Subject: Shut-off valve for our heating and process skids

Hello,

We build skids that meter water, light oil and nitrogen at up to 40 bar, and some low-pressure steam at up to 150 °C. We need a ball valve in a DN32 line that is worked by compressed air and switched from our controller. We would take about 3,000 a year and want to pay no more than 180 euros for each complete unit.

If air or current fails, the valve must shut by itself. Both ways it should need less than 3 seconds and have a quarter more torque than the valve asks for. It works about 60 times a day and should last ten years. Plant air is 6 bar but can creep up to 8. If dirt jams the valve, the drive should not damage it. The controller gives 24 V DC and at most 5 W per output. A fitter must be able to open the valve without current while there is air, see its position, and trim each end position by 4 degrees.

The pipe is 42.4 x 3.2 mm and butt-welded. The gap we leave for the valve is 195 mm, give or take 3. A 29 mm cleaning brush must pass. Worn seals must be changeable without cutting the pipe. Wetted metal must not rust.

The room is 230 mm along the pipe, 150 mm across it and 215 mm above its centreline. The pipe carries the weight, so please stay under 7 kg.

We want to use the same drive on other valves, so its base must follow ISO 5211, F05 and F07, with a 17 mm square. Our switch boxes need the VDI/VDE 3845 pattern on top, 80 x 30 mm with a 20 mm high shaft. Our spare control valves need the NAMUR pattern at the side, 32 x 24 mm with G1/4 ports.

Regards,
Purchasing, skid division

The designer's answer:

## What the line and the air supply demand

The brush and a standard port settle the bore at 32 mm. A 52 mm ball then leaves a sealing band from 16 to 19.2 mm radius.

- **Valve torque.** At 40 bar the ball presses on its seat with 4 MPa × π × 17.6² = 3.9 kN. With a friction coefficient of 0.1 that is 3.9 kN / 0.74 × 0.1 × 23 mm = 12 N m. Seat preload and stem packing add about 6. I design for 18 N m, to be measured, so the drive must give 18 × 1.25 = 22.5 N m each way.
- **Body.** The barrel is 60.5 outside and 53 inside: 4 × 53 / (2 × 3.75) = 28 MPa. The rim round the gasket is thinner: 4 × 58 / (2 × 2.25) = 52 MPa.
- **Current.** Turning 22.5 N m through 90° in 3 s takes 12 W before losses. The controller gives 5 W, so current may only steer air.

## Main choices

| Question | Chosen | Alternative | Why it loses |
|---|---|---|---|
| Reaching the seats in a welded line | Centre body between two weld ends, four tie bolts | One-piece body, ball out through the top | The opening must pass the 52 mm ball, more than the F05 bolts' 50 mm circle, so it needs a wider bonnet with its own bolts |
| Turning the ball | Two opposed pistons with racks on one pinion | One piston with a rack | Same torque needs a bore of 83 × √2 = 117 mm, so the unit stands 34 mm taller: 227 mm against 215 |
| Moving the air spool | Small pilot valve and a piston | Coil directly on the spool | Spring and seal drag are about 55 N over 7 mm, far beyond a 3 W coil |

## Swinging the body out of a welded pipe

Each weld end has a 1 mm tongue that centres the body and presses a PTFE gasket. The tie bolts close 0.25 mm at each joint, which squeezes the 1.5 mm gasket by 17%. Pressure over the 58 mm gasket pulls each M10 bolt with 10.6 kN / 4 = 2.6 kN, or 46 MPa. For service each end is eased back by just over the tongue's height, and the body swings on one bolt through a loop.

The ball floats. Its slot lies along the pipe when shut, so line pressure pushes it onto the downstream seat. The stem goes in from inside, and its 23 mm collar cannot pass the 18 mm bore. Two disc springs load three PTFE chevrons: 1,600 N / 161 mm² = 10 MPa.

## Shutting without air

The pitch radius is 14 mm, so a quarter turn moves each piston 22 mm. At 6 bar the two pistons give 6,490 N × 14 mm = 91 N m.

Six springs a side, 23.2 mm outside, stand on a 24 mm radius with 0.8 mm between neighbours. Each pushes 168 N shut and 315 N open.

| Position | Springs | Air at 6 bar less springs |
|---|---|---|
| Shut | 12 × 168 × 14 mm = 28 N m | 63 N m |
| Open | 12 × 315 × 14 mm = 53 N m | 38 N m |

Friction may take the 28 down to about 25. Each spring is held captive by two plastic sleeves and a tubular rivet. It can grow only 3.6 mm, so with the drive shut the cap can be unscrewed safely. If dirt holds the valve open, the springs can push the cap 22 + 3.6 = 25.6 mm, and M6 x 25 screws would let go after 15. So the caps have M6 x 45 hexagon screws, threaded up to the head, in threads 37 mm deep. They still hold by 35 - 25.6 = 9.4 mm when the rivets take over the springs.

A steel cam on the pinion meets one of two M8 screws at each end. At 8 bar the open screw takes 68 N m / 15.5 mm = 4.4 kN, through about 19 mm of thread in the housing.

If dirt jams the ball at 8 bar, 121 - 28 = 93 N m reaches the stem. In 304, which yields at 205 MPa, its square would give way at about 66. Duplex steel 1.4462 yields at 450, so the square holds 66 × 450 / 205 = 145 N m. Once the edges have bedded in, the stem presses the ball's slot with up to 6 × 93 N m / (4.3 × 20.3²) = 315 MPa and the adapter with up to 3 × 93 N m / (4 × 9 × 5.6²) = 247 MPa. Both are too much for 304, so ball and adapter are of duplex steel too. At 150 °C it still yields at about 335.

## Steering the air with 3 W

The spool valve bolts straight onto the NAMUR face, without tubing. A 22 mm pilot piston pushes the 11 mm spool with 228 N at 6 bar. Inlet air on the spool's other end (57 N), its spring (up to 35 N) and seal drag (about 20 N) resist with 112 N. Without current, air and spring send it home. A slotted shaft under the plunger lifts it by up to 0.9 mm in a quarter turn, which opens the valve by hand.

## Materials and processes at 3,000 a year

| Pieces | Material | Process | What it asks of the shape |
|---|---|---|---|
| Valve body, weld ends, gland yoke | 304 | investment casting, then machining | even walls, fillets, stock on machined faces |
| Ball, stem | duplex steel 1.4462 | turning, milling | chamfers for seals |
| Square adapter | duplex steel 1.4462 | milling, broaching | a square hole right through |
| Gland bush | 304 | turning | one groove for the packing |
| Seats, gaskets, packing | PTFE | turning from tube | plain rings |
| Housing | 6063-T6 | extrusion, sawn, bored, honed | one section over its whole length |
| Caps, pistons | A380 | die casting, sealing faces and teeth cut | draft, cored pockets, 0.5 mm stock |
| Pinion | C45, nickel-plated | turning, hobbing, broaching | room for hob and chips |
| Stop cam | C45 | cut from plate, milled | one outline |
| Return springs | spring steel | coiling, ends ground | closed ends |
| Upper bush | phosphor bronze | turning | flange as thrust washer |
| Piston bands, lower bush | POM | turning | split rings |
| Indicator and its screw; spring sleeves | ABS; PA6-GF30 | injection moulding | even walls, no undercuts |
| Spool body, cover, pilot block | 6061-T6 | milling from bar | straight drillings |
| Spool | 6061-T6 | turning | standard grooves |

The price decides two of these. An extrusion die costs far less than a casting die for the housing, and the section brings the air gallery with it. A piston cut from bar would start at about 1.1 kg and end mostly as chips, so 6,000 a year justify a casting die.

Bought in are the pilot operator with coil, plug, fasteners, O-rings, disc springs, circlip, shim ring and sealing ball.

## Order of assembly

1. Push the stem up from inside the body; add packing, gland and yoke.
2. Slide the ball onto the stem in the shut position; add seats, gaskets, ends and tie bolts.
3. Press in the upper bush. Hold the cam inside the cylinder and push the pinion up through it; fit washers and circlip.
4. Engage both racks together, turning the pinion to draw them in.
5. Fit spring cartridges, gallery plugs, caps, stop screws and indicator.
6. Bolt the drive onto the valve, both shut, with the square adapter between. Set the stops.
7. Fit the spool valve and cycle the unit.

## Check against the brief

| Target | Verdict |
|---|---|
| 40 bar | Met by calculation, 52 MPa in the body's thinnest rim, where 304 yields at 205; pressure test to follow. PTFE and FKM suit water, light oil and nitrogen |
| 150 °C steam | To be tested: the FKM stem ring is doubtful in steam, and heat reaches NBR and POM in the drive. Before release, choose a steam-proof ring such as FEPM and work out the drive's temperature; 22 mm of height are free for a spacer |
| Shuts by itself, a quarter in hand | To be tested, as the margin is thin: about 25 N m after friction against 22.5, or 24 with the shut stop 5° out; the friction and the valve's 18 N m are both estimates. If it falls short, it needs stronger return springs |
| Opens with a quarter in hand | Met at 6 bar: 38 N m at the worst end before friction, 37 with the open stop 5° out, against 22.5; that leaves 14 for friction, which takes about 3 in shutting |
| Under 3 s | To be tested; estimate 1 s |
| 60 times a day, ten years | To be tested: 219,000 openings and closings; the PTFE seats are likely to wear first. The return springs' wire swings between about 470 and 890 MPa, so its fatigue life must be worked out too |
| Air up to 8 bar | Met by calculation in the housing's side wall: 0.8 × 83 / (2 × 4.5) = 7 MPa, against a yield of about 170; pressure test of the whole drive to follow |
| No damage if jammed | Met by calculation at 8 bar: 93 N m against 145 for the stem's square, and 315 MPa in the ball's slot against 450; at 150 °C these limits fall to 108 N m and 335 MPa, which leaves little in hand in the slot. More would take a deeper slot and tang, or a regulator that holds the air at 6 bar; test with a blocked ball to follow |
| 24 V, 5 W | Met: 3 W |
| Opening by hand, visible position | Met: a quarter turn of the slotted shaft, and raised arrows along the ball's bore. Left turned, the shaft keeps the valve open when current fails, so it still needs a return spring or a warning plate |
| Trim of 4° | Met: 5° either way at each end |
| Pipe 42.4 x 3.2, gap 195 ± 3 | Met: 194.5 mm with bolts tight |
| 29 mm brush | Met with the open stop at 90°: 32 mm. Trimmed by 4° it is only 29.1 mm, so set the stop back for cleaning |
| Seals without cutting the pipe | Met where the pipe can be eased apart by just over 1 mm a side |
| Wetted metal free of rust | Met: 304 and duplex steel 1.4462 |
| 230 x 150 mm, 215 mm above centreline | Met at 208 x 129, 193 mm if the pipe may run off-centre, which I have to ask: the spool valve reaches out 83 mm, and half of 150 is 75. Otherwise it must move inwards |
| Under 7 kg | Met: about 5.9 kg |
| ISO 5211, VDI/VDE 3845, NAMUR | Met for hole patterns, square, shaft and ports; the centring recess suits F05 only, so an F07 valve is centred by its bolts |
| 180 euros | Not costed, so quotes must come in before release; served by extrusion, die casting and the bought pilot operator, while the three duplex pieces cost more than 304 |

Two more trade-offs remain. The housing's section is not symmetrical, so the caps are a handed pair and need two die cavities. The spring rooms breathe the surrounding air through the second exhaust, so valves for damp sites come with a kit that joins it to the first: two G1/8 push-in fittings, a tee and 6 mm tube. The tee's third end stays open. The rooms then refill with used plant air, which has to be dry. The model below shows the valve without this kit.

design.py (build123d, millimetres) builds the pieces and their assembly, and ends with product, the parts list, where each made piece names the folder of its shop programs. Its other words: bodies: what moves as one, the first standing still; joins: how the copies of a body hold; joints: a tree, each at 0 in the pose drawn; after: joints that move first; holds_by: the pair that keeps a setting, or hand, or load; flexible: thin and springy; stops: copies that meet at the end of a range; couples: gears, screws, belts and cables; followers: pushed along until they touch; springs: their two ends; order: each copy with the way it comes from, and how far; show: about six seconds of the product at work; stands: false if it is held, hung or bolted down; mounted: what a wall, door or bench holds; set: formed after fitting; yearly: how many are made in a year; spec: the ratings, loads, sizes and flows of such a product; turn: leaves its place by turning. Part 1 of 2:

FILE: design.py
"""Three-piece ball valve DN32 PN40 with a spring-return rack-and-pinion actuator and a 3/2 solenoid valve, drawn shut."""
from math import acos, cos, hypot, pi, radians, sin, sqrt, tan

from build123d import *


PITCH = {3: 0.5, 5: 0.8, 6: 1, 8: 1.25, 9.73: 0.907, 13.16: 1.337}
CORE = {3: 2.5, 5: 4.2, 6: 5, 8: 6.8, 9.73: 8.8, 13.16: 11.8}
CLEAR = {3: 3.4, 5: 5.5, 6: 6.6, 8: 9}
G18, G14 = 9.73, 13.16  # ISO 228 G1/8 and G1/4
RUN_OUT = 2  # pitches of core hole under a thread
PLAY = 0.1  # comes off the shaft
LEAD, LEAD_ANGLE = 0.4, 30  # lead-ins for seals: wider by so much a side
WAX_STOCK, DIE_STOCK, EDGE_BREAK = 1, 0.5, 0.4

# Ball valve: origin at the ball's centre
PORT, VALVE_L = 32, 195
BALL_D, BALL_L, BALL_RIM, SLOT_W, SLOT_Z = 52, 40, 1, 11, 19.5
BALANCE_D = 3
BODY_L, BARREL_D, RIM_D, RIM_W = 45, 60.5, 62.5, 6.5
PANEL = (29, 15)
CAVITY_D, SEAT_D, SEAT_T, SEAT_ROOM = 53, 54, 5, 5.5
SEAT_RELIEF = (48, 0.8)
SEAT_NOTCHES, SEAT_NOTCH_D = 4, 2
GASKET_D, GASKET_T, TONGUE_H = 58, 1.5, 1
DRAW = 0.25
TIE, TIE_HOLE, EAR_R, FLANGE_T = 26, 10.5, 9, 7.5
TIE_L, TIE_SHANK, TIE_THREAD = 75, 9, 26  # ISO 4015
LOOP_X, LOOP_T = -11.5, 3.5
TUBE_D, TIP_L = 44, 18
TIP_D, TIP_BORE, TIP_LAND, BEVEL = 42.4, 36, 1, 35  # butt-weld end, EN 12627 DN32
NECK_D, PAD_Z, PAD_T, PAD_W = 28, 58.5, 6, 48
F05, F07 = 50, 70  # ISO 5211 bolt circles
RECESS_D, RECESS_H, SPIGOT_H = 35, 3, 2.5  # ISO 5211 F05 centring
LUG_Y, LUG_R, LUG_Z, LUG_T = 26, 9, 41, 3.5
YOKE_Z, YOKE_T, YOKE_W, BOSS_D, BOSS_H = 51, 7, 12.5, 12.5, 5
YOKE_D, HUB_D, HUB_H = 29.4, 27.4, 10  # the yoke's hub rises inside the spigot
STUD_Z, STUD_L = 32.2, 25  # the bosses meet the lugs before the studs reach the tie bolts
STEM_D, STEM_SQUARE, SQUARE_Z, STEM_TOP, TANG_Z = 18, 14, PAD_Z + RECESS_H, PAD_Z + 12.5, 19.8  # ISO 5211 F05 square
COLLAR_D, COLLAR_Z, THRUST_Z, THRUST_T = 23, 26, 28.5, 1  # blow-out collar
COLLAR_ROOM_D, STEM_LEAD = COLLAR_D + 0.5, 0.5
STEM_SEAL_Z, STEM_GROOVE = 33.5, (15.6, 2)
BOX_D, BOX_Z, BASE_T, PACKING_T, PACKINGS, VEE = 23, 36.5, 1.5, 2, 3, 1  # chevrons, pressed by the gland with 10 MPa
VEE_R = (BOX_D + STEM_D) / 4
DISC_D, DISC_T, DISC_H, DISC_ROOM_D, DISC_ROOM_Z = 25, 1.2, 1.3, 25.4, 46.8  # pressed from a free height of 1.6
GLAND_Z = BOX_Z + BASE_T + PACKINGS * PACKING_T
GLAND_H = YOKE_Z - 2 * DISC_H - GLAND_Z
DRIVE_SQUARE, ADAPTER_L, SOCKET_DEPTH = 17, 16, 16.5  # ISO 5211 square
TIES = [(a * TIE, b * TIE) for a in (-1, 1) for b in (-1, 1)]

# Actuator: origin where the cylinder's and the pinion's axes cross
BORE, HOUSING_L, TOP, SIDE, NAMUR_Y = 83, 148, 54.5, 46, -55
END = HOUSING_L / 2
SECTION = [(24, TOP, 3), (-24, TOP, 3), (-25.5, 43.5, 3), (-SIDE, 43, 3), (-SIDE, 1, 4), (NAMUR_Y, 0, 2), (NAMUR_Y, -45, 2),
           (-31, -45, 2), (-31, -TOP, 2), (37, -TOP, 2), (37, -45, 1), (41.5, -43, 2), (41.5, 43, 3), (25.5, 43.5, 3)]  # y, z, radius
CAP_SCREWS = [(a * 33, b * 36) for a in (-1, 1) for b in (-1, 1)]
TOP_HOLES = [(a * 40, b * 15) for a in (-1, 1) for b in (-1, 1)]  # VDI/VDE 3845, 80 x 30
NAMUR_X, NAMUR_H, NAMUR_Z = 12, 16, -22  # NAMUR pad, 32 x 24
CAP_THREAD, ACCESSORY_THREAD, PORT_THREAD, F05_THREAD, F07_THREAD = 37, 9, 12.5, 12, 12  # depths
PORT_FLOOR = NAMUR_Y + PORT_THREAD + RUN_OUT * PITCH[G14]
GALLERY, GALLERY_D = (-41, -32), 4
LINK_Z, LINK_D, LINK_W = -26, 11, 2.5
GALLERY_SEAT, GALLERY_PLUG = (6, 3.5), (6.8, 2.6)
MOUTH_D, MOUTH_L = 84.4, 7
WINDOW_D, WINDOW_X, WINDOW_SLOPE = 3.5, END - 3.7, 30
STOP_X, STOP_Z, STOP_Y, STOP_L = 15.5, 32.5, -10, 50
STOP_SEAL = (10, 1.05)  # the O-ring fills all of this room, so that the nut presses it down to the thread's root
CAP_T, PLATE_T, PLATE_SIZE, CAP_H, DOME_R, CAP_WALL = 8, 10, (81, 84.5), 30, (39, 38), 3
CAP_POCKETS = [[(-28, 41.5), (-28, 36.7), (-19, 42.3), (-7, 46), (7, 46), (19, 42.3), (28, 36.7), (28, 41.5), (23, 42.5), (21.5, 52), (-21.5, 52), (-23, 42.5)],
               [(-28.5, -52), (34.5, -52), (34.5, -42), (28, -41), (27.5, -37), (19, -42.3), (7, -46), (-7, -46), (-19, -42.3), (-28, -36.7)],
               [(-52.5, -42.5), (-38.5, -42.5), (-38.5, -34.5), (-43.5, -34.5), (-43.5, -29.5), (-35.5, -29.5), (-40.5, -22), (-46, -8), (-46, -2.5), (-52.5, -2.5)],
               [(-43.7, 15), (-40, 23), (-34, 31), (-38.5, 32), (-38.5, 40.5), (-43.7, 40.5)],
               *[[(39.6, s * 23.5), (34, s * 31), (39.6, s * 32.5)] for s in (-1, 1)]]
CAP_GROOVE = (83.8, 89.2, 1.5)  # inside, outside, depth
MODULE, TEETH, SHIFT, BACKLASH, FACE = 2, 14, 0.3, 0.1, 30
PITCH_R = MODULE * TEETH / 2
RACK_LINE, STROKE = PITCH_R + SHIFT * MODULE, PITCH_R * pi / 2
RACK_GAPS = [(k + 0.5) * pi * MODULE for k in range(-5, 2)]
RACK_END, RACK_FLAT, SHOE = -27.3, 14, 38  # the racks' ends leave room for 5 degrees past shut
RIB_T, RIB_STEP, RIB = 6, 11.3, [(-37, 27), (-22, 2), (-18, 2), (-18, 12.5), (-13.5, 12.5), (-6, 19), (11.5, 27)]  # gussets from rack to crown: x, z
CROWN, HEAD_END, SKIRT_END, PISTON_D, SKIRT_D = 30, 44.5, 52, 82.4, 78
PISTON_SEAL_Z, PISTON_GROOVE = 34, (77, 4.4)
BAND_Z, BAND_W, BAND_T = 40.3, 4, 1.6
RACK_PAD, RACK_PAD_Z, PEG_D, PEG_H, PEG_STEP = (28, 16), -12, 4, 2.5, 16
SPRINGS, SPRING_R, SPRING_D, SPRING_WIRE, POCKET_H = 6, 24, 23.2, 2.8, 3
SPRING_ROOM_R, POCKET_GAP = (36.3, 37), 10
SLEEVE_D, SLEEVE_WALL, SLEEVE_FLANGE, SLEEVE_WEB = 17.1, 1.8, (22.6, 1.5), 2.5  # each spring is captive on two sleeves and a rivet
GUIDE_L, SPRING_SEAT_L = 30.5, 12.5
RIVET_D, RIVET_WALL, RIVET_L, RIVET_HEAD, RIVET_ROLL = 4, 0.5, 35, 6, (5.6, 0.9)  # DIN 7340; its rolled end: across, high
RIVET_GRIP = RIVET_L - 0.6 * RIVET_D  # a cartridge can grow by 3.6, so it still pushes 5 degrees past shut
SPRING_Z = CROWN + 4
CARTRIDGE_L = END + CAP_H - CAP_WALL - SPRING_Z
SPRING_L = CARTRIDGE_L - 2 * SLEEVE_FLANGE[1]
LOWER_D, LOWER_TOP, WAIST_D, UPPER_D, PINION_END = RECESS_D, -31, 24, 20, RECESS_H - TOP
LOWER_BAND_Z, LOWER_SEAL_Z, LOWER_GROOVE, LOWER_LEAD = -44, -48.8, (31.8, 2.7), 0.6
UPPER_BORE, UPPER_SEAL_Z, UPPER_GROOVE = 20.2, 51.5, (17, 2.7)
UPPER_LEAD = (0.55, 15)  # a side, degrees: ISO 3601-2 lead-ins for the upper seal in bush and housing, edges brushed round
SOCKET_PILOT = (18.5, SOCKET_DEPTH + 1.5)
CAM_Z, CAM_T, CAM_R, CAM_HUB = 21.5, 14, 21, 14.5
CAM_CHAMFER = 1
CAM_FLATS, CAM_OFFSET = 21.8, (0.3, 0.3)
LOWER_R, UPPER_R, UPPER_Z = LOWER_D / 2 - 0.2, (UPPER_D - PLAY / 2) / 2, CAM_Z + CAM_T - 0.2  # the pinion's journals
CEILING, CEILING_D, BUSH_D, BUSH_H, WASHER_D = 42, 30, 24, 6, 28
BUSH_TIGHT, END_PLAY = 0.04, 0.3
WASHER_SEAT, WASHER_T = (29, 0.5), 2  # spot face, cut in one set-up with the inner thrust face
CLIP_Z, CLIP_GROOVE = TOP - WASHER_SEAT[1] + WASHER_T + 1, (19, 1.3)  # DIN 471 for a shaft of 20
SHAFT_TOP, SHAFT_D, SHAFT_Z, SHAFT_FLATS, FLATS_H, SHAFT_SLOT, SHAFT_THREAD = TOP + 20, 14, 60.5, 10, 8, 4, 16  # VDI/VDE 3845
INDICATOR_D, INDICATOR_TOP_D, INDICATOR_RIM, INDICATOR_H, INDICATOR_WALL = 41, 25.5, 7.5, 19.5, 2
KNOB_D, KNOB_H, KNOB_SHANK = 25, 5.5, 14

# Solenoid valve: origin in the middle of its body
BLOCK_L, BLOCK_W, BLOCK_H, BLOCK_R = 64, 28, 40, 1
COVER_T, PILOT_L, RETAINER_T = 7, 22, 1.2
COVER_SCREWS = [(7, 14.5), (-7, -14.5)]
PILOT_SCREWS = [(10.5, 16.5), (-10.5, -14.5)]
MOUNT_SCREWS, MOUNT_SINK, COVER_SINK = [(-NAMUR_X, NAMUR_H), (NAMUR_X, -NAMUR_H)], (10, 5.5), (6.5, 3)
SPOOL_D, SPOOL_Z, SPOOL_STROKE, SPOOL_WAIST, SPOOL_GROOVE = 11, 6.5, 7, 8.5, (8.3, 2)
SPOOL_L = BLOCK_L - SPOOL_STROKE
SPOOL_SEALS, SPOOL_LAND = (2, 19.5, 37.5), 4
SPOOL_LANDS = (*SPOOL_SEALS, SPOOL_L)
OUTLET_X, OUTLET_Z, OUTLET_D = -9, (2.5, 6), 2.5  # to the centre chamber
BREATHER = (16.5, 4)  # x, z: the spring chambers are always open to the second exhaust
EXHAUST_X, EXHAUST_Y, WAY_D = (-18.5, 21), 4, 3.8
INLET_THREAD, EXHAUST_THREAD, INLET_D, FACE_SEAL = 12.5, 8.5, 5.5, (20, 1.5)
RELIEFS = [(EXHAUST_X[0], WAY_D), (OUTLET_X, OUTLET_D), (0, INLET_D)]
RELIEF_D, RAMP = 11.7, 0.9  # the seals pass under the drillings and ride back on ramps of 21 degrees
FEED, FEED_D, FEED_SEAL = (-0.8, -7.6), 2.2, (5, 0.75)  # pilot air
NEST_D, NEST_SPOOL, NEST_COVER = 6.5, 28, 4  # the spool spring's seats
ASSIST_D, CROSS_Z, CROSS_D, COVER_GROOVE = 3, 32, 2.5, (11.6, 15.6, 1.15)
PILOT_D, PILOT_DEPTH, PILOT_SEAL_Z, PILOT_GROOVE = 22, 11.5, 9.2, (19.3, 2)
PILOT_NOSE, PILOT_HEAD, BLOCK_THREAD = 10, 4, 8
CHAMBER_D, CHAMBER_X, NOZZLE_D, NOZZLE_X, ORIFICE = 12, 15.8, 1.7, 16.8, 1.2
RISER_X, RISER_D, RISER_BALL, RETURN_Y, RETURN_D = 13.5, 2, 2.1, 4.5, 1.5
TUBE_SEAT, ARMATURE_D, PLUNGER_LIFT = (15.5, 2.7), 9.5, 1
PLUNGER_NEST = 9
VENT_SHUT, VENT_SEAL = 0.6, (2.8, 12)  # at this lift a rubber pin shuts the core's raised vent seat, and gives for the rest
SPOOL_SPRING = (6, 0.9, NEST_COVER + SPOOL_STROKE + NEST_SPOOL)  # outside, wire, fitted length
PLUNGER_SPRING = (4, 0.4, PLUNGER_NEST + PLUNGER_LIFT)
VENT, OVERRIDE_SLOT = (5, 1), (1, 1.2)  # width, depth
VENT_Y = -9.5
OVERRIDE_MOUTH = (5.8, 6)  # the seal passes the dowel's hole without touching
OVERRIDE_X, OVERRIDE_D, OVERRIDE_L, OVERRIDE_HEAD = 15.3, 5, 17.5, (7, 2.5)
DOWEL_D, DOWEL_L, DOWEL_Z, NOTCH_W = 2, 5, -4, 2.2  # a dowel keeps the override in and stops it both ways
DOWEL_TIP = PILOT_L - OVERRIDE_X - DOWEL_L
NOTCH = (DOWEL_TIP - DOWEL_D / 2) * cos(pi / 4)
OVERRIDE_SEAL_Z, OVERRIDE_GROOVE, OVERRIDE_CAM, OVERRIDE_FLAT = -9.5, (3.4, 1.4), 3, 1.2
COIL_X, COIL_L, COIL_W, COIL_TOP, COIL_FOOT = 2.7, 29.3, 22, 10, -18
PLUG_X, PLUG_SIZE, PLUG_GLAND_Z = 15, (27, 21, 26), -19.5

VALVE_Z = TIE + EAR_R
AXIS_Z = VALVE_Z + PAD_Z + TOP
UP = (Align.CENTER, Align.CENTER, Align.MIN)
X, Y, Z = Vector(1, 0, 0), Vector(0, 1, 0), Vector(0, 0, 1)


def flange_holes(circle):
    return [(a * circle / sqrt(8), b * circle / sqrt(8)) for a in (-1, 1) for b in (-1, 1)]


def turned(*outline):
    """A solid of revolution about z, from (radius, z) corners."""
    with BuildPart() as part:
        with BuildSketch(Plane.XZ):
            Polygon(*outline, align=None)
        revolve(axis=Axis.Z)
    return part.part


def ring(outside, inside, height, z=0):
    return turned((inside / 2, z), (outside / 2, z), (outside / 2, z + height), (inside / 2, z + height))


def coil_spring(outside, wire, length):
    return ring(outside, outside - 2 * wire, length)


def groove(z, root, width):
    add(ring(root + 12, root, width, z - width / 2), mode=Mode.SUBTRACT)


def bore(places, along, d, depth):
    with Locations(*[Plane(place, z_dir=along) for place in places]):
        Cylinder(d / 2, depth, align=UP, mode=Mode.SUBTRACT)


def tap(places, along, d, depth):
    bore(places, along, d, depth)
    bore(places, along, CORE[d], depth + RUN_OUT * PITCH[d])


def lead_in(places, along, d, wide=LEAD, angle=LEAD_ANGLE):
    with Locations(*[Plane(place, z_dir=along) for place in places]):
        Cone(d / 2 + wide, d / 2 - wide, 2 * wide / tan(radians(angle)), align=UP, mode=Mode.SUBTRACT)


def flats(across, z, height, count=2):
    """Flats on a shaft along z; the first faces +y."""
    with Locations((0, 0, z)), PolarLocations(across / 2 + 5, count, 90):
        Box(10, 30, height, align=UP, mode=Mode.SUBTRACT)


# ---- Ball valve

def yoke_channel():
    """The room for the gland yoke, and the cored stuffing box under it."""
    with BuildPart() as channel:
        with BuildSketch(Plane.XY.offset(YOKE_Z - 1.5)):
            add(yoke_outline(0.5))
        with BuildSketch(Plane.XY.offset(LUG_Z + LUG_T)):
            Rectangle(YOKE_W + 1, 4 * LUG_Y)
            Circle(NECK_D / 2, mode=Mode.SUBTRACT)
        extrude(amount=PAD_Z)
        for d, z in ((DISC_ROOM_D, DISC_ROOM_Z), (BOX_D, BOX_Z), (STEM_D, TANG_Z)):
            add(ring(d - 1.2 * WAX_STOCK, 0, PAD_Z, z + 0.6 * WAX_STOCK))
    return channel.part


def body_casting():
    with BuildPart() as body:
        with BuildSketch():
            half, step = BODY_L / 2 + WAX_STOCK, BODY_L / 2 - RIM_W
            Polygon((-half, 0), (half, 0), (half, RIM_D / 2), (step, RIM_D / 2), (step - 0.5, BARREL_D / 2),
                    (0.5 - step, BARREL_D / 2), (-step, RIM_D / 2), (-half, RIM_D / 2), align=None)
        revolve(axis=Axis.X)
        Cylinder(NECK_D / 2, LUG_Z, align=UP)
        fillet([e for e in body.edges(Select.LAST) if abs(hypot((e @ 0.5).Y, (e @ 0.5).Z) - BARREL_D / 2) < 0.01], 0.7)
        with BuildSketch():  # a rib left and right of the neck, along the pipe
            RectangleRounded(NECK_D + 5, 5, 0.9)
        extrude(amount=LUG_Z)
        with BuildSketch(Plane.XY.offset(LUG_Z)) as head:  # cross head under the pad
            Circle(NECK_D / 2)
            Rectangle(2 * LUG_R, 2 * LUG_Y - 6)
            Rectangle(NECK_D + 10, 9)
            fillet(head.vertices(), 1.2)
        extrude(amount=PAD_Z - LUG_Z)
        with BuildSketch(Plane.XY.offset(LUG_Z)):  # lugs for the gland studs
            SlotCenterToCenter(2 * LUG_Y, 2 * LUG_R + 0.4, rotation=90)
        lugs = extrude(amount=LUG_T, mode=Mode.PRIVATE)
        add(lugs.fillet(1, lugs.edges().filter_by(Plane.XY)))
        with BuildSketch(Plane.XY.offset(PAD_Z - PAD_T)):
            RectangleRounded(PAD_W, PAD_W, 6.5)
        extrude(amount=PAD_T + WAX_STOCK)
        add(ring(RECESS_D + 2 * WAX_STOCK, 0, SPIGOT_H + WAX_STOCK, PAD_Z))
        add(yoke_channel(), mode=Mode.SUBTRACT)
        with BuildSketch(Plane.YZ.offset(LOOP_X)):  # the loop on which the body swings out
            with Locations((-TIE / 2, TIE)):
                SlotCenterToCenter(TIE, 2 * EAR_R)
            SlotCenterPoint((-TIE / 2, TIE / 2), (-TIE, TIE), 2 * EAR_R)
        loop = extrude(amount=LOOP_T, mode=Mode.PRIVATE)
        add(loop.fillet(1.2, loop.edges().filter_by(Plane.YZ)))
        with BuildSketch(Plane.XZ.offset(RIM_D / 2 - 0.2)):  # name panel
            RectangleRounded(*PANEL, 1)
        extrude(amount=-3)
        bore([(-BODY_L, 0, 0)], X, CAVITY_D - 2 * WAX_STOCK, 2 * BODY_L)
    return body.part


def make_valve_body():
    with BuildPart() as body:
        add(body_casting())
        for way in (X, -X):
            face = way * BODY_L / 2
            add(Plane(face - way * DRAW, z_dir=way) * turned((0, 0), (RIM_D / 2 - 0.5, 0), (RIM_D / 2 + 0.5, -1), (RIM_D / 2 + 0.5, 2), (0, 2)), mode=Mode.SUBTRACT)
            for d, depth in ((CAVITY_D, BODY_L), (SEAT_D, SEAT_ROOM), (GASKET_D, GASKET_T + TONGUE_H)):
                bore([face], -way, d, depth)
        bore([(0, 0, PAD_Z + SPIGOT_H)], Z, PAD_W, WAX_STOCK)
        add(ring(2 * PAD_W, RECESS_D - PLAY, SPIGOT_H, PAD_Z), mode=Mode.SUBTRACT)
        for d, z in ((STEM_D, 0), (BOX_D, BOX_Z), (DISC_ROOM_D, DISC_ROOM_Z)):
            bore([(0, 0, z)], Z, d, PAD_Z)
        lead_in([(0, 0, DISC_ROOM_Z)], -Z, BOX_D)
        bore([(0, 0, 0)], Z, COLLAR_ROOM_D, THRUST_Z + THRUST_T)
        lead_in([(0, 0, THRUST_Z + THRUST_T)], Z, STEM_D, STEM_LEAD)
        bore([(x, y, PAD_Z) for x, y in flange_holes(F05)], -Z, CLEAR[6], PAD_T)
        bore([(0, y, LUG_Z) for y in (-LUG_Y, LUG_Y)], Z, CLEAR[8], LUG_T)
        bore([(LOOP_X, -TIE, TIE)], X, TIE_HOLE, LOOP_T)
    return body.part


def end_flange():
    with BuildSketch() as flange:
        Circle(RIM_D / 2)
        for angle in (45, -45):
            SlotCenterToCenter(2 * hypot(TIE, TIE), 2 * EAR_R, rotation=angle)
        fillet([v for v in flange.vertices() if hypot(v.X, v.Y) < RIM_D / 2 + 1 and abs(v.Y) > 1], 4)
    return flange.sketch


def end_casting():
    length, r = (VALVE_L - BODY_L) / 2 + WAX_STOCK, TUBE_D / 2
    back = -TONGUE_H - WAX_STOCK / 2
    with BuildPart() as end:
        with BuildSketch(Plane.XY.offset(back)):
            add(end_flange())
        extrude(amount=FLANGE_T - back)
        fillet(end.edges().group_by(Axis.Z)[-1], 0.8)
        with BuildSketch(Plane.XZ) as hub:
            Polygon((0, FLANGE_T), (30, FLANGE_T), (27.5, FLANGE_T + 4), (r, FLANGE_T + 6), (r, length), (0, length), align=None)
            fillet(hub.vertices().sort_by_distance((r, FLANGE_T + 6))[0], 5)
            fillet(hub.vertices().sort_by_distance((27.5, FLANGE_T + 4))[0], 5)
        revolve(axis=Axis.Z)
        bore([(x, y, FLANGE_T) for x, y in TIES], Z, 2 * EAR_R + 2, 10)  # room for the bolt heads
        core = PORT / 2 - WAX_STOCK
        add(turned((0, back), (core, back), (core, 8), (TIP_BORE / 2, 20), (TIP_BORE / 2, length), (0, length)), mode=Mode.SUBTRACT)
    return end.part


def tip_outline():
    length, land = (VALVE_L - BODY_L) / 2, TIP_BORE / 2 + TIP_LAND
    return [(land, length), (TIP_D / 2, length - (TIP_D / 2 - land) * tan(radians(BEVEL))), (TIP_D / 2, length - TIP_L), (TUBE_D / 2 + 0.5, length - TIP_L - 3)]


def make_weld_end():
    with BuildPart() as end:
        add(end_casting())
        split(bisect_by=Plane.XY)
        chamfer(end.faces().sort_by(Axis.Z)[0].outer_wire().edges(), EDGE_BREAK)
        add(ring(GASKET_D - PLAY, SEAT_D + 3 * PLAY, TONGUE_H, -TONGUE_H))  # centres the body and presses the gasket
        tip = tip_outline()
        add(turned((0, tip[0][1]), *tip, (TUBE_D, VALVE_L), (0, VALVE_L)), mode=Mode.SUBTRACT)
        bore([(0, 0, 0)], Z, PORT, VALVE_L)
        bore([(x, y, 0) for x, y in TIES], Z, TIE_HOLE, FLANGE_T)
    return end.part


def make_ball():
    with BuildPart() as ball:
        Sphere(BALL_D / 2, rotation=(90, 0, -90))
        Box(2 * BALL_D, BALL_L, 2 * BALL_D, mode=Mode.INTERSECT)
        fillet(ball.faces().filter_by(GeomType.PLANE).edges(), BALL_RIM)
        bore([(0, -BALL_D, 0)], Y, PORT, 2 * BALL_D)
        bore([(0, 0, 0)], Z, BALANCE_D, BALL_D)
        with Locations((0, 0, SLOT_Z)):
            Box(BALL_D, SLOT_W, BALL_D, align=UP, mode=Mode.SUBTRACT)
    return ball.part


def make_seat():
    with BuildPart() as seat:
        add(ring(SEAT_D - PLAY, PORT, SEAT_T))
        with Locations((0, 0, BODY_L / 2)):
            Sphere(BALL_D / 2, mode=Mode.SUBTRACT)
        Cone(SEAT_RELIEF[0] / 2, PORT / 2, SEAT_RELIEF[1], align=UP, mode=Mode.SUBTRACT)
        with PolarLocations(SEAT_D / 2, SEAT_NOTCHES, 45):
            Cylinder(SEAT_NOTCH_D / 2, SEAT_T, align=UP, mode=Mode.SUBTRACT)
    return seat.part


def make_body_gasket():
    return ring(GASKET_D - PLAY, SEAT_D, GASKET_T)


def make_stem():
    r = (STEM_D - PLAY) / 2
    with BuildPart() as stem:
        add(turned((0, TANG_Z), (COLLAR_D / 2, TANG_Z), (COLLAR_D / 2, THRUST_Z), (r, THRUST_Z), (r, STEM_TOP - 0.5), (r - 0.5, STEM_TOP), (0, STEM_TOP)))
        groove(STEM_SEAL_Z, *STEM_GROOVE)
        flats(SLOT_W - PLAY, TANG_Z, COLLAR_Z - TANG_Z)
        flats(STEM_SQUARE - PLAY, SQUARE_Z, STEM_TOP - SQUARE_Z, 4)
    return stem.part


def make_stem_washer():
    return ring(COLLAR_D, STEM_D, THRUST_T)


def vee(z):
    return turned((VEE_R - VEE, z), (VEE_R + VEE, z), (VEE_R, z + VEE))


def make_packing_base(thickness=BASE_T):
    with BuildPart() as base:
        add([ring(BOX_D, STEM_D - PLAY, thickness), vee(thickness)])
    return base.part


def make_packing_ring():
    with BuildPart() as chevron:
        add(make_packing_base(PACKING_T))
        add(vee(0), mode=Mode.SUBTRACT)
    return chevron.part


def make_gland_bush():
    with BuildPart() as bush:
        add(ring(BOX_D - PLAY, STEM_D + PLAY, GLAND_H))
        add(vee(0), mode=Mode.SUBTRACT)
    return bush.part


def yoke_outline(grow=0):
    with BuildSketch() as outline:
        Circle(YOKE_D / 2 + grow)
        Rectangle(YOKE_W + 2 * grow, 2 * LUG_Y)
        with Locations((0, -LUG_Y), (0, LUG_Y)):
            Circle(LUG_R + grow)
        fillet([v for v in outline.vertices() if abs(abs(v.X) - YOKE_W / 2 - grow) < 0.01], 2 - grow)
    return outline.sketch


def yoke_casting():
    with BuildPart() as yoke:
        extrude(yoke_outline(), YOKE_T)
        with Locations((0, -LUG_Y, -BOSS_H), (0, LUG_Y, -BOSS_H)):
            Cylinder(BOSS_D / 2, BOSS_H, align=UP)
        fillet(yoke.edges().filter_by(Plane.XY), 0.8)
        Cylinder(HUB_D / 2, HUB_H, align=UP)
        fillet(yoke.edges().group_by(Axis.Z)[-1], 0.8)
    return yoke.part


def make_gland_yoke():
    with BuildPart() as yoke:
        add(yoke_casting())
        bore([(0, 0, 0)], Z, STEM_D + 0.5, HUB_H)
        bore([(0, y, -BOSS_H) for y in (-LUG_Y, LUG_Y)], Z, 8, BOSS_H + YOKE_T)
    return yoke.part


def make_adapter():
    with BuildPart() as adapter:
        with BuildSketch():
            RectangleRounded(DRIVE_SQUARE - PLAY, DRIVE_SQUARE - PLAY, 1)
            Rectangle(STEM_SQUARE, STEM_SQUARE, mode=Mode.SUBTRACT)
        extrude(amount=ADAPTER_L)
    return adapter.part


# ---- Actuator

def housing_outline():
    with BuildSketch() as outline:
        Polygon(*[corner[:2] for corner in SECTION], align=None)
        for y, z, radius in SECTION:
            fillet(outline.vertices().sort_by_distance((y, z))[0], radius)
        with BuildSketch():  # the back follows the bore
            Circle(SIDE)
            Rectangle(SIDE, SIDE, align=(Align.MIN, Align.CENTER), mode=Mode.INTERSECT)
        fillet([v for v in outline.vertices() if v.X > 0 and 1 < abs(v.Y) < SIDE / 2], 6)
    return outline.sketch


def window(s):
    """Start, way and length of the slanted hole at the end s."""
    out, slope = Vector(0, *GALLERY).normalized(), radians(WINDOW_SLOPE)
    way = out * cos(slope) - X * s * sin(slope)
    return X * s * WINDOW_X + out * MOUTH_D / 2 - way * 2, way, (hypot(*GALLERY) - MOUTH_D / 2) / cos(slope) + 1


def make_housing():
    with BuildPart() as housing:
        with BuildSketch(Plane.YZ):
            add(housing_outline())
            Circle(BORE / 2, mode=Mode.SUBTRACT)
            with Locations(GALLERY):
                Circle(GALLERY_D / 2, mode=Mode.SUBTRACT)
        extrude(amount=END, both=True)
        for s in (1, -1):
            tap([(s * END, y, z) for y, z in CAP_SCREWS], -s * X, 6, CAP_THREAD)
            bore([X * s * END], -s * X, MOUTH_D, MOUTH_L)
            lead_in([X * s * END], -s * X, MOUTH_D)
            lead_in([X * s * (END - MOUTH_L)], -s * X, BORE, (MOUTH_D - BORE) / 2)
            bore([(s * END, *GALLERY)], -s * X, *GALLERY_SEAT)
            start, way, length = window(s)
            bore([start], way, WINDOW_D, length)
        for d, z in ((LOWER_D, 0), (CEILING_D, CEILING), (BUSH_D, CEILING + BUSH_H), (UPPER_BORE, TOP)):
            bore([(0, 0, -TOP)], Z, d, TOP + z)
        lead_in([(0, 0, -TOP)], Z, LOWER_D, LOWER_LEAD)
        lead_in([(0, 0, CEILING + BUSH_H)], Z, UPPER_BORE, *UPPER_LEAD)
        bore([(0, 0, TOP)], -Z, *WASHER_SEAT)
        tap([(x, y, -TOP) for x, y in flange_holes(F05)], Z, 6, F05_THREAD)
        tap([(x, y, -TOP) for x, y in flange_holes(F07)], Z, 8, F07_THREAD)
        tap([(x, y, TOP) for x, y in TOP_HOLES], -Z, 5, ACCESSORY_THREAD)
        lead_in([(x, y, TOP) for x, y in TOP_HOLES], -Z, 5)
        tap([(x, NAMUR_Y, NAMUR_Z + h) for x in (-NAMUR_X, NAMUR_X) for h in (-NAMUR_H, NAMUR_H)], Y, 5, ACCESSORY_THREAD)
        tap([(x, NAMUR_Y, NAMUR_Z) for x in (-NAMUR_X, NAMUR_X)], Y, G14, PORT_THREAD)
        bore([(-NAMUR_X, NAMUR_Y, NAMUR_Z)], Y, GALLERY_D, -NAMUR_Y)  # port A to the centre chamber
        bore([(NAMUR_X, PORT_FLOOR, LINK_Z)], -Y, LINK_D, LINK_W)  # port B to the gallery
        stops = [(x, -SIDE, STOP_Z) for x in (-STOP_X, STOP_X)]
        bore(stops, Y, 8, SIDE)
        bore(stops, Y, *STOP_SEAL)
    return housing.part


def spring_pockets(z, way):
    """The pockets' floors lie at z, and they open along way."""
    r, height, slant = SPRING_D / 2 + 0.15, POCKET_H + 1, 0.4
    inner, outer = [SPRING_R * cos(pi / SPRINGS) + s * POCKET_GAP / 2 for s in (-1, 1)]
    pocket = turned((0, 0), (r, 0), (r + slant, height), (0, height))
    gap = turned((inner, 0), (outer, 0), (outer + slant, height), (inner - slant, height))
    with Locations(Plane((0, 0, z), x_dir=X, z_dir=way)):
        add(gap.fillet(0.5, gap.edges().group_by(Axis.Z)[0]), mode=Mode.SUBTRACT)
        with PolarLocations(SPRING_R, SPRINGS):
            add(pocket.fillet(0.5, pocket.edges().group_by(Axis.Z)[0]), mode=Mode.SUBTRACT)


def cap_casting():
    floor = CAP_H - CAP_WALL - POCKET_H
    with BuildPart() as cap:
        with BuildSketch(Plane.XY.offset(-DIE_STOCK)):
            add(housing_outline())
        extrude(amount=CAP_T + DIE_STOCK)
        draft(cap.faces().filter_by(Plane.XY, reverse=True), Plane.XY, 1.5)
        fillet(cap.edges().group_by(Axis.Z)[-1], 1)
        with BuildSketch(Plane.XY.offset(CAP_T - 2)):
            RectangleRounded(*PLATE_SIZE, 3)
        extrude(amount=PLATE_T - CAP_T + 2, taper=3)
        fillet(cap.edges().group_by(Axis.Z)[-1], 0.6)
        with BuildSketch(Plane.XZ) as dome:
            Polygon((0, CAP_T), (DOME_R[0] + 0.6, CAP_T), (DOME_R[0] + 0.6, PLATE_T), (DOME_R[0], PLATE_T + 0.8), (DOME_R[1], CAP_H), (0, CAP_H), align=None)
            fillet(dome.vertices().sort_by_distance((DOME_R[1], CAP_H))[0], 4)
            fillet(dome.vertices().sort_by_distance((DOME_R[0], PLATE_T + 0.8))[0], 2.5)
        revolve(axis=Axis.Z)
        with BuildSketch(Plane.XZ) as room:  # room for springs and skirt
            Polygon((0, -DIE_STOCK), (SKIRT_D / 2 + 1.4, -DIE_STOCK), (SKIRT_D / 2 + 1, 5.5),
                    (SPRING_ROOM_R[1], 6.7), (SPRING_ROOM_R[0], floor), (0, floor), align=None)
            fillet([v for v in room.vertices() if v.X > 1 and v.Y > 0], 0.8)
        revolve(axis=Axis.Z, mode=Mode.SUBTRACT)
        spring_pockets(CAP_H - CAP_WALL, -Z)
        with Locations(*[(x, y, -DIE_STOCK) for x, y in CAP_SCREWS]):
            Cone(3.05, 2.5, PLATE_T + DIE_STOCK, align=UP, mode=Mode.SUBTRACT)
        for corners in CAP_POCKETS:
            with BuildPart(mode=Mode.SUBTRACT) as pocket:
                with BuildSketch(Plane.XY.offset(-DIE_STOCK)):
                    Polygon(*corners, align=None)
                    fillet(vertices(), 0.9)
                extrude(amount=5, dir=Z)
                draft(pocket.faces().filter_by(Plane.XY, reverse=True), Plane.XY, 4)
    return cap.part


def make_right_cap():
    inside, outside, depth = CAP_GROOVE
    with BuildPart() as cap:
        add(cap_casting())
        split(bisect_by=Plane.XY)
        add(ring(outside, inside, depth), mode=Mode.SUBTRACT)
        bore([(x, y, 0) for x, y in CAP_SCREWS], Z, CLEAR[6], PLATE_T)
    return cap.part


def make_left_cap():
    return mirror(make_right_cap(), Plane.YZ)


def rack_gaps(stock=0):
    flank, roots = tan(radians(20)), stock - RACK_LINE - 1.25 * MODULE
    half = (pi * MODULE / 2 + BACKLASH) / 2 - stock
    side = [(x, half + (x + RACK_LINE) * flank) for x in (1.5 * MODULE - RACK_LINE, roots)]
    with BuildPart() as gaps:
        with BuildSketch(Plane.XZ):
            with Locations(*[(0, z) for z in RACK_GAPS]):
                Polygon(*side, *[(x, -z) for x, z in reversed(side)], align=None)
        extrude(amount=FACE, both=True)
    return gaps.part


def gussets():
    back, front = RIB[0][0], RIB[-1][0]
    side = [(back, RIB_T / 2 - 0.5), (-19, RIB_T / 2), (front, RIB_T / 2 - 0.7)]
    with BuildPart() as ribs:
        with BuildSketch(Plane.XY.offset(CROWN)):
            with GridLocations(0, RIB_STEP, 1, 3):
                Polygon(*[(x, -y) for x, y in side], *reversed(side), align=None)
        extrude(amount=-CROWN, taper=1.2)
        with BuildSketch(Plane.XZ):
            Polygon(*RIB, (front, CROWN), (back, CROWN), align=None)
        extrude(amount=FACE, both=True, mode=Mode.INTERSECT)
    return ribs.part


def piston_casting():
    rim, floor, face = PISTON_D / 2 + DIE_STOCK, SPRING_Z + POCKET_H, MODULE - RACK_LINE + 0.8
    with BuildPart() as piston:
        with BuildSketch(Plane.XZ) as head:
            Polygon((0, CROWN), (rim - 0.2, CROWN), (rim + 0.1, HEAD_END), (SKIRT_D / 2, HEAD_END), (SKIRT_D / 2 - 0.2, SKIRT_END),
                    (SPRING_ROOM_R[1], SKIRT_END), (SPRING_ROOM_R[0], floor), (0, floor), align=None)
            fillet(head.vertices().sort_by_distance((SPRING_ROOM_R[0], floor))[0], 0.8)
        revolve(axis=Axis.Z)
        spring_pockets(SPRING_Z, Z)
        with BuildSketch(Plane.XY.offset(CROWN)) as beam:  # rack, web and shoe
            side = [(face, FACE / 2 - 0.5), (-23, FACE / 2 - 0.5), (-23, 2.3), (-33.5, 2.3), (-33.5, 9), (-SHOE - 0.9, 9)]
            Polygon(*side, *[(x, -y) for x, y in reversed(side)], align=None)
            fillet(beam.vertices(), 1.5)
        extrude(amount=CROWN - RACK_END, dir=-Z, taper=0.6)
        add(rack_gaps(DIE_STOCK), mode=Mode.SUBTRACT)
        with BuildSketch(Plane.XZ):  # thins the rack beyond its teeth
            Polygon((-11, RACK_FLAT - 0.5), (-11, CROWN - 1), (-16.5, CROWN - 2.5), (-16.5, RACK_FLAT + 1.5), align=None)
        extrude(amount=FACE, both=True, mode=Mode.SUBTRACT)
        add(gussets())
    return piston.part


def make_piston():
    with BuildPart() as piston:
        add(piston_casting())
        add(ring(BORE + 5, PISTON_D, HEAD_END - CROWN, CROWN), mode=Mode.SUBTRACT)
        groove(PISTON_SEAL_Z, *PISTON_GROOVE)
        groove(BAND_Z, *band_groove(BORE))
        with Locations((MODULE - RACK_LINE + 1, 0, RACK_END), (-SHOE - 1, 0, RACK_END)):
            Box(2, FACE, RACK_FLAT - RACK_END, align=UP, mode=Mode.SUBTRACT)
        add(rack_gaps(), mode=Mode.SUBTRACT)
        bore([(-SHOE, 0, RACK_PAD_Z + s * PEG_STEP / 2) for s in (-1, 1)], X, PEG_D + 0.2, PEG_H + 0.5)
    return piston.part


def band_groove(d):
    return d - PLAY - 2 * BAND_T, BAND_W + 0.2


def make_guide_band(d=BORE):
    with BuildPart() as band:
        add(ring(d - PLAY, band_groove(d)[0], BAND_W, -BAND_W / 2))
        with Locations((-d / 2, 0)):
            Box(10, 2, BAND_W, mode=Mode.SUBTRACT)  # split, to spring into its groove
    return band.part


def make_lower_bush():
    return make_guide_band(LOWER_D)


def make_rack_pad():
    with BuildPart() as pad:
        with BuildSketch():
            RectangleRounded(*RACK_PAD, 2)
        extrude(amount=5, taper=1)
        with Locations((0, 0, -SHOE)):
            Cylinder((BORE - PLAY) / 2, BORE, rotation=(0, 90, 0), mode=Mode.INTERSECT)
        with Locations((0, 0, -PEG_H)), GridLocations(PEG_STEP, 0, 2, 1):
            Cylinder(PEG_D / 2, PEG_H, align=UP)
    return pad.part


def make_return_spring():
    return coil_spring(SPRING_D, SPRING_WIRE, SPRING_L)


def sleeve(length, hole):
    (flange, thick), r, hollow = SLEEVE_FLANGE, SLEEVE_D / 2, length - SLEEVE_WEB
    tip = r - length * tan(radians(1))
    with BuildPart() as cup:
        with BuildSketch(Plane.XZ) as section:
            Polygon((r - SLEEVE_WALL, 0), (flange / 2, 0), (flange / 2, thick), (r, thick), (tip, length),
                    (hole / 2, length), (hole / 2, hollow), (tip - SLEEVE_WALL, hollow), align=None)
            for corner, radius in (((tip, length), 1.5), ((tip - SLEEVE_WALL, hollow), 0.8), ((r, thick), 0.3)):
                fillet(section.vertices().sort_by_distance(corner)[0], radius)
        revolve(axis=Axis.Z)
    return cup.part


def make_spring_guide():
    return sleeve(GUIDE_L, RIVET_D + 0.4)


def make_spring_seat():
    return sleeve(SPRING_SEAT_L, RIVET_D + 0.2)


def pinion_outline():
    angle = radians(20)
    base, root, tip = PITCH_R * cos(angle), RACK_LINE - 1.25 * MODULE, RACK_LINE + MODULE
    at_base = (pi * MODULE / 2 + 2 * SHIFT * MODULE * tan(angle) - BACKLASH) / (2 * PITCH_R) + tan(angle) - angle
    radii = [base + (tip - base) * (k / 5) ** 2 for k in range(6)]
    turns = [at_base - tan(acos(base / r)) + acos(base / r) for r in radii]
    flank = [(r * cos(a), r * sin(a)) for r, a in zip(radii, turns)]
    with BuildSketch() as tooth:
        with BuildLine():
            Polyline((root - 1, 0), ((root - 1) * cos(at_base), (root - 1) * sin(at_base)), flank[0])
            Spline(*flank)
            RadiusArc(flank[-1], (tip, 0), tip)
            mirror(about=Plane.XZ)
        make_face()
    with BuildSketch() as wheel:
        Circle(root)
        with PolarLocations(0, TEETH):
            add(tooth.sketch)
    return wheel.sketch


def make_pinion():
    waist = (WAIST_D - PLAY) / 2
    with BuildPart() as pinion:
        add(turned((0, PINION_END), (LOWER_R, PINION_END), (LOWER_R, LOWER_TOP - 1), (RACK_LINE + MODULE, LOWER_TOP), (waist, LOWER_TOP),
                   (waist, UPPER_Z), (UPPER_R, UPPER_Z), (UPPER_R, SHAFT_Z - 0.5), (UPPER_R - 0.5, SHAFT_Z),
                   (SHAFT_D / 2, SHAFT_Z), (SHAFT_D / 2, SHAFT_TOP), (0, SHAFT_TOP)))
        extrude(pinion_outline(), FACE / 2, both=True)
        groove(LOWER_BAND_Z, *band_groove(LOWER_D))
        groove(LOWER_SEAL_Z, *LOWER_GROOVE)
        groove(UPPER_SEAL_Z, *UPPER_GROOVE)
        groove(CLIP_Z + CLIP_GROOVE[1] / 2 - PLAY, *CLIP_GROOVE)
        with Locations(CAM_OFFSET):
            flats(CAM_FLATS - PLAY, CAM_Z, CAM_T, 4)
        flats(SHAFT_FLATS, SHAFT_TOP - FLATS_H, FLATS_H)
        with Locations((0, 0, SHAFT_TOP)):
            Box(SHAFT_SLOT, SHAFT_D, 2 * SHAFT_SLOT, mode=Mode.SUBTRACT)
        tap([(0, 0, SHAFT_TOP)], -Z, 6, SHAFT_THREAD)
        bore([(0, 0, PINION_END)], Z, *SOCKET_PILOT)
        with BuildSketch(Plane.XY.offset(PINION_END)):  # double square
            for angle in (0, 45):
                Rectangle(DRIVE_SQUARE, DRIVE_SQUARE, rotation=angle)
        extrude(amount=SOCKET_DEPTH, mode=Mode.SUBTRACT)
    return pinion.part


def make_stop_cam():
    with BuildPart() as cam:
        with BuildSketch() as outline:
            Circle(CAM_R)
            with Locations((STOP_Y, STOP_Y)):  # the two stop faces
                Rectangle(2 * CAM_R, 2 * CAM_R, align=Align.MIN, mode=Mode.INTERSECT)
            Circle(CAM_HUB)
            fillet([v for v in outline.vertices() if abs(min(v.X, v.Y) - STOP_Y) < 0.01 and 0 < max(v.X, v.Y) < CAM_HUB], 3.2)
            with BuildSketch(mode=Mode.SUBTRACT):
                Circle(WAIST_D / 2)
                with Locations(CAM_OFFSET):
                    Rectangle(CAM_FLATS, CAM_FLATS, mode=Mode.INTERSECT)
        extrude(amount=CAM_T)
        add(turned((0, 0), (CAM_R, 0), (CAM_R, CAM_T - CAM_CHAMFER), (CAM_R - CAM_CHAMFER, CAM_T), (0, CAM_T)), mode=Mode.INTERSECT)
    return cam.part


def make_upper_bush():
    flange = CEILING - CAM_Z - CAM_T - END_PLAY  # the flange is the inner thrust washer
    with BuildPart() as bush:
        add(ring(WASHER_D, UPPER_D + PLAY / 2, flange, -flange))
        add(ring(BUSH_D + BUSH_TIGHT, UPPER_D + PLAY / 2, BUSH_H - 0.3))
        chamfer(bush.edges().group_by(Axis.Z)[-1].sort_by(SortBy.RADIUS)[-1], 0.5)
        lead_in([(0, 0, -flange)], Z, UPPER_D + PLAY / 2, *UPPER_LEAD)
    return bush.part


def make_thrust_washer():
    return ring(WASHER_D, UPPER_D + 0.3, WASHER_T)


def make_indicator():
    r, top, wall = INDICATOR_D / 2, INDICATOR_TOP_D / 2, INDICATOR_WALL
    skin = [(0, 0), (r, 0), (r - 0.2, INDICATOR_RIM), (top, INDICATOR_H), (0, INDICATOR_H)]
    with BuildPart() as indicator:
        with BuildSketch():  # raised arrows that lie along the ball's bore
            with PolarLocations(top, 2, 90):
                Polygon((1, -2.3), (3, -2.3), (3, -4), (6.3, 0), (3, 4), (3, 2.3), (1, 2.3), align=None)
            with PolarLocations(top + 4, 2):  # and ticks across it
                Rectangle(3.5, 1)
        extrude(amount=INDICATOR_H)
        add(Pos(0, 0, 1.2) * turned(*skin), mode=Mode.INTERSECT)
        add(turned(*skin))
        hub, foot = SHAFT_D / 2 + 1.6, INDICATOR_H - FLATS_H
        add(turned((0, 0), (r - wall, 0), (r - wall - 0.2, INDICATOR_RIM - 0.6), (top - 1, INDICATOR_H - wall),
                   (hub + 0.2, INDICATOR_H - wall), (hub, foot), (0, foot)), mode=Mode.SUBTRACT)
        with BuildSketch(Plane.XY.offset(foot)):
            Circle(SHAFT_D / 2 + 0.15)
            Rectangle(2 * SHAFT_D, SHAFT_FLATS + 0.3, mode=Mode.INTERSECT)
        extrude(amount=FLATS_H, taper=0.6, mode=Mode.SUBTRACT)
    return indicator.part


def make_indicator_screw():
    r = KNOB_D / 2
    with BuildPart() as screw:
        with BuildSketch(Plane.XZ):
            with BuildLine():
                Polyline((0, KNOB_H), (0, -KNOB_SHANK), (3, -KNOB_SHANK), (3, 0), (3.2, 1.5), (6.5, 1), (7.5, 0), (r, 0), (r, 1.2))
                TangentArc((0, KNOB_H), (r, 1.2), tangent=(1, 0))
            make_face()
        revolve(axis=Axis.Z)
        with Locations((0, 0, KNOB_H - 2.2)):
            for angle in (0, 90):
                Box(KNOB_D, 1.8, KNOB_H, rotation=(0, 0, angle), align=UP, mode=Mode.SUBTRACT)
    return screw.part


def make_gallery_plug():
    d, length = GALLERY_PLUG
    return turned((0, 0), (d / 2 - 0.5, 0), (d / 2, 0.8), (d / 2, length), (0, length))


# ---- Solenoid valve

def block(start, length):
    with BuildPart() as bar:
        with BuildSketch(Plane.YZ.offset(start)):
            RectangleRounded(BLOCK_W, BLOCK_H, BLOCK_R)
        extrude(amount=length)
    return bar.part


def relief_outline(x, hole):
    flat = (hole + PLAY) / 2
    return [(SPOOL_D / 2, x - flat - RAMP), (RELIEF_D / 2, x - flat), (RELIEF_D / 2, x + flat), (SPOOL_D / 2, x + flat + RAMP)]


def make_spool_body():
    end, back, foot = BLOCK_L / 2, BLOCK_W / 2, -BLOCK_H / 2
    with BuildPart() as body:
        add(block(-end, BLOCK_L))
        reliefs = [corner for relief in RELIEFS for corner in relief_outline(*relief)]
        add(Plane((0, 0, SPOOL_Z), z_dir=X) * turned((0, -end), (SPOOL_D / 2, -end), *reliefs, (SPOOL_D / 2, end), (0, end)), mode=Mode.SUBTRACT)
        for s, screws in ((1, PILOT_SCREWS), (-1, COVER_SCREWS)):
            lead_in([(s * end, 0, SPOOL_Z)], -s * X, SPOOL_D)
            tap([(s * end, y, z) for y, z in screws], -s * X, 3, BLOCK_THREAD)
            bore([(s * NAMUR_X, back, 0)], -Y, *FACE_SEAL)
        bore([(OUTLET_X, back, z) for z in OUTLET_Z], -Y, OUTLET_D, back)
        bore([(BREATHER[0], back, BREATHER[1])], -Y, WAY_D, back)
        exhausts = [(x, EXHAUST_Y, foot) for x in EXHAUST_X]
        tap(exhausts, Z, G18, EXHAUST_THREAD)
        bore(exhausts, Z, WAY_D, SPOOL_Z - foot)
        tap([(0, 0, foot)], Z, G14, INLET_THREAD)
        bore([(0, 0, foot)], Z, INLET_D, SPOOL_Z - foot)
        bore([(end, *FEED)], -X, FEED_D, end - 4)
        bore([(end, *FEED)], -X, *FEED_SEAL)
        with BuildSketch(Plane.YZ.offset(end)):  # vents the room behind the pilot piston
            SlotCenterPoint((-back, 0), (VENT_Y, 0), VENT[0])
        extrude(amount=-VENT[1], mode=Mode.SUBTRACT)
        mounts = [(x, -back, z) for x, z in MOUNT_SCREWS]
        bore(mounts, Y, CLEAR[5], BLOCK_W)
        bore(mounts, Y, *MOUNT_SINK)
    return body.part


def make_spool():
    with BuildPart() as spool:
        Cylinder((SPOOL_D - PLAY) / 2, SPOOL_L, align=UP)
        for z in SPOOL_SEALS:
            groove(z, *SPOOL_GROOVE)
        for a, b in zip(SPOOL_LANDS, SPOOL_LANDS[1:]):
            groove((a + b) / 2, SPOOL_WAIST, b - a - SPOOL_LAND)
        bore([(0, 0, 0)], Z, NEST_D, NEST_SPOOL)
        bore([(0, 0, 0)], Z, ASSIST_D, CROSS_Z + 2)
        bore([(-SPOOL_D, 0, CROSS_Z)], X, CROSS_D, 2 * SPOOL_D)
    return spool.part


def make_spool_spring():
    return coil_spring(*SPOOL_SPRING)


def make_plunger_spring():
    return coil_spring(*PLUNGER_SPRING)

def make_end_cover():
    with BuildPart() as cover:
        add(block(-COVER_T, COVER_T))
        screws = [(-COVER_T, y, z) for y, z in COVER_SCREWS]
        bore(screws, X, CLEAR[3], COVER_T)
        bore(screws, X, *COVER_SINK)
        bore([(0, 0, SPOOL_Z)], -X, NEST_D, NEST_COVER)
        inside, outside, depth = COVER_GROOVE
        add(Plane((0, 0, SPOOL_Z), z_dir=-X) * ring(outside, inside, depth), mode=Mode.SUBTRACT)
    return cover.part


def make_pilot_block():
    top = BLOCK_H / 2
    with BuildPart() as pilot:
        add(block(0, PILOT_L))
        bore([(0, 0, SPOOL_Z)], X, PILOT_D, PILOT_DEPTH)
        lead_in([(0, 0, SPOOL_Z)], X, PILOT_D)
        bore([(PILOT_L, 0, 0)], -X, *TUBE_SEAT)
        bore([(NOZZLE_X, 0, 0)], X, CHAMBER_D, PILOT_L)
        add(Plane.YZ * ring(CHAMBER_D, NOZZLE_D, NOZZLE_X - CHAMBER_X, CHAMBER_X), mode=Mode.SUBTRACT)
        bore([(0, *FEED)], X, FEED_D, RISER_X + 1.2)  # feed, riser and orifice lead to the seat
        bore([(RISER_X, 0, -top)], Z, RISER_D - 0.1, top + 0.7)
        bore([(RISER_X, 0, -top)], Z, RISER_D, 7)
        bore([(RISER_X, 0, 0)], X, ORIFICE, PILOT_L)
        bore([(CHAMBER_X, RETURN_Y, 0)], -X, RETURN_D, CHAMBER_X - PILOT_DEPTH)  # from the seat to the piston
        bore([(OVERRIDE_X, 0, top + DOWEL_Z)], X, DOWEL_D, PILOT_L)
        bore([(OVERRIDE_X, 0, top)], -Z, OVERRIDE_D, OVERRIDE_L + 0.5)
        bore([(OVERRIDE_X, 0, top)], -Z, *OVERRIDE_MOUTH)
        lead_in([(OVERRIDE_X, 0, top - OVERRIDE_MOUTH[1])], -Z, OVERRIDE_D)
        bore([(0, y, z) for y, z in PILOT_SCREWS], X, CLEAR[3], PILOT_L)
    return pilot.part


def make_pilot_piston():
    with BuildPart() as piston:
        Cylinder(PILOT_NOSE / 2, PILOT_DEPTH, align=UP)
        add(ring(PILOT_D - 2 * PLAY, 0, PILOT_HEAD, PILOT_SEAL_Z - PILOT_HEAD / 2))
        groove(PILOT_SEAL_Z, *PILOT_GROOVE)
    return piston.part


def make_retainer_plate():
    with BuildPart() as plate:
        with BuildSketch():
            RectangleRounded(BLOCK_W, BLOCK_H, BLOCK_R)
            Circle(ARMATURE_D / 2 + 0.25, mode=Mode.SUBTRACT)
            with Locations(*PILOT_SCREWS):
                Circle(CLEAR[3] / 2, mode=Mode.SUBTRACT)
        extrude(amount=RETAINER_T)
    return plate.part


def make_override():
    d, h = OVERRIDE_HEAD
    with BuildPart() as override:
        Cylinder(d / 2, h, align=UP)
        add(ring(OVERRIDE_D - 2 * PLAY, 0, OVERRIDE_L, -OVERRIDE_L))
        groove(OVERRIDE_SEAL_Z, *OVERRIDE_GROOVE)
        flats(2 * OVERRIDE_FLAT, -OVERRIDE_L, OVERRIDE_CAM, 1)  # a quarter turn lifts the plunger
        with Locations((0, 0, DOWEL_Z)), PolarLocations(NOTCH + d / 2, 1, 45):
            Box(d, d, NOTCH_W, mode=Mode.SUBTRACT)
        with Locations((0, 0, h)):
            Box(d, OVERRIDE_SLOT[0], 2 * OVERRIDE_SLOT[1], mode=Mode.SUBTRACT)
    return override.part


# ---- Bought: pilot operator, coil and plug; x = 0 is the retainer plate's outer face

PLUNGER_X, PLUNGER_L = NOZZLE_X - PILOT_L - RETAINER_T, 22


def make_armature_tube():
    core, back = PLUNGER_X + PLUNGER_L + PLUNGER_LIFT, -RETAINER_T
    seat = PLUNGER_X + PLUNGER_L + VENT_SHUT  # as small as the nozzle, so that the spring lifts the seal off it at 8 bar
    return Plane.YZ * turned((4.1, back - 1.5), (7.6, back - 1.5), (7.6, back), (ARMATURE_D / 2, back), (ARMATURE_D / 2, COIL_L - 1),
                             (4, COIL_L - 1), (4, COIL_L + 7), (ORIFICE / 2, COIL_L + 7), (ORIFICE / 2, seat), (NOZZLE_D / 2, seat), (NOZZLE_D / 2, core), (4.1, core))


def make_plunger():
    with BuildPart() as plunger:
        Cylinder(4, PLUNGER_L, align=UP)
        bore([(0, 0, PLUNGER_L)], -Z, 4.4, PLUNGER_NEST)
        bore([(0, 0, PLUNGER_L)], -Z, *VENT_SEAL)
        bore([(0, 0, 0)], Z, 4, 1.3)  # takes the seat's seal
        flats(6.6, 0, PLUNGER_L)  # pilot air passes to the vent
    return plunger.part
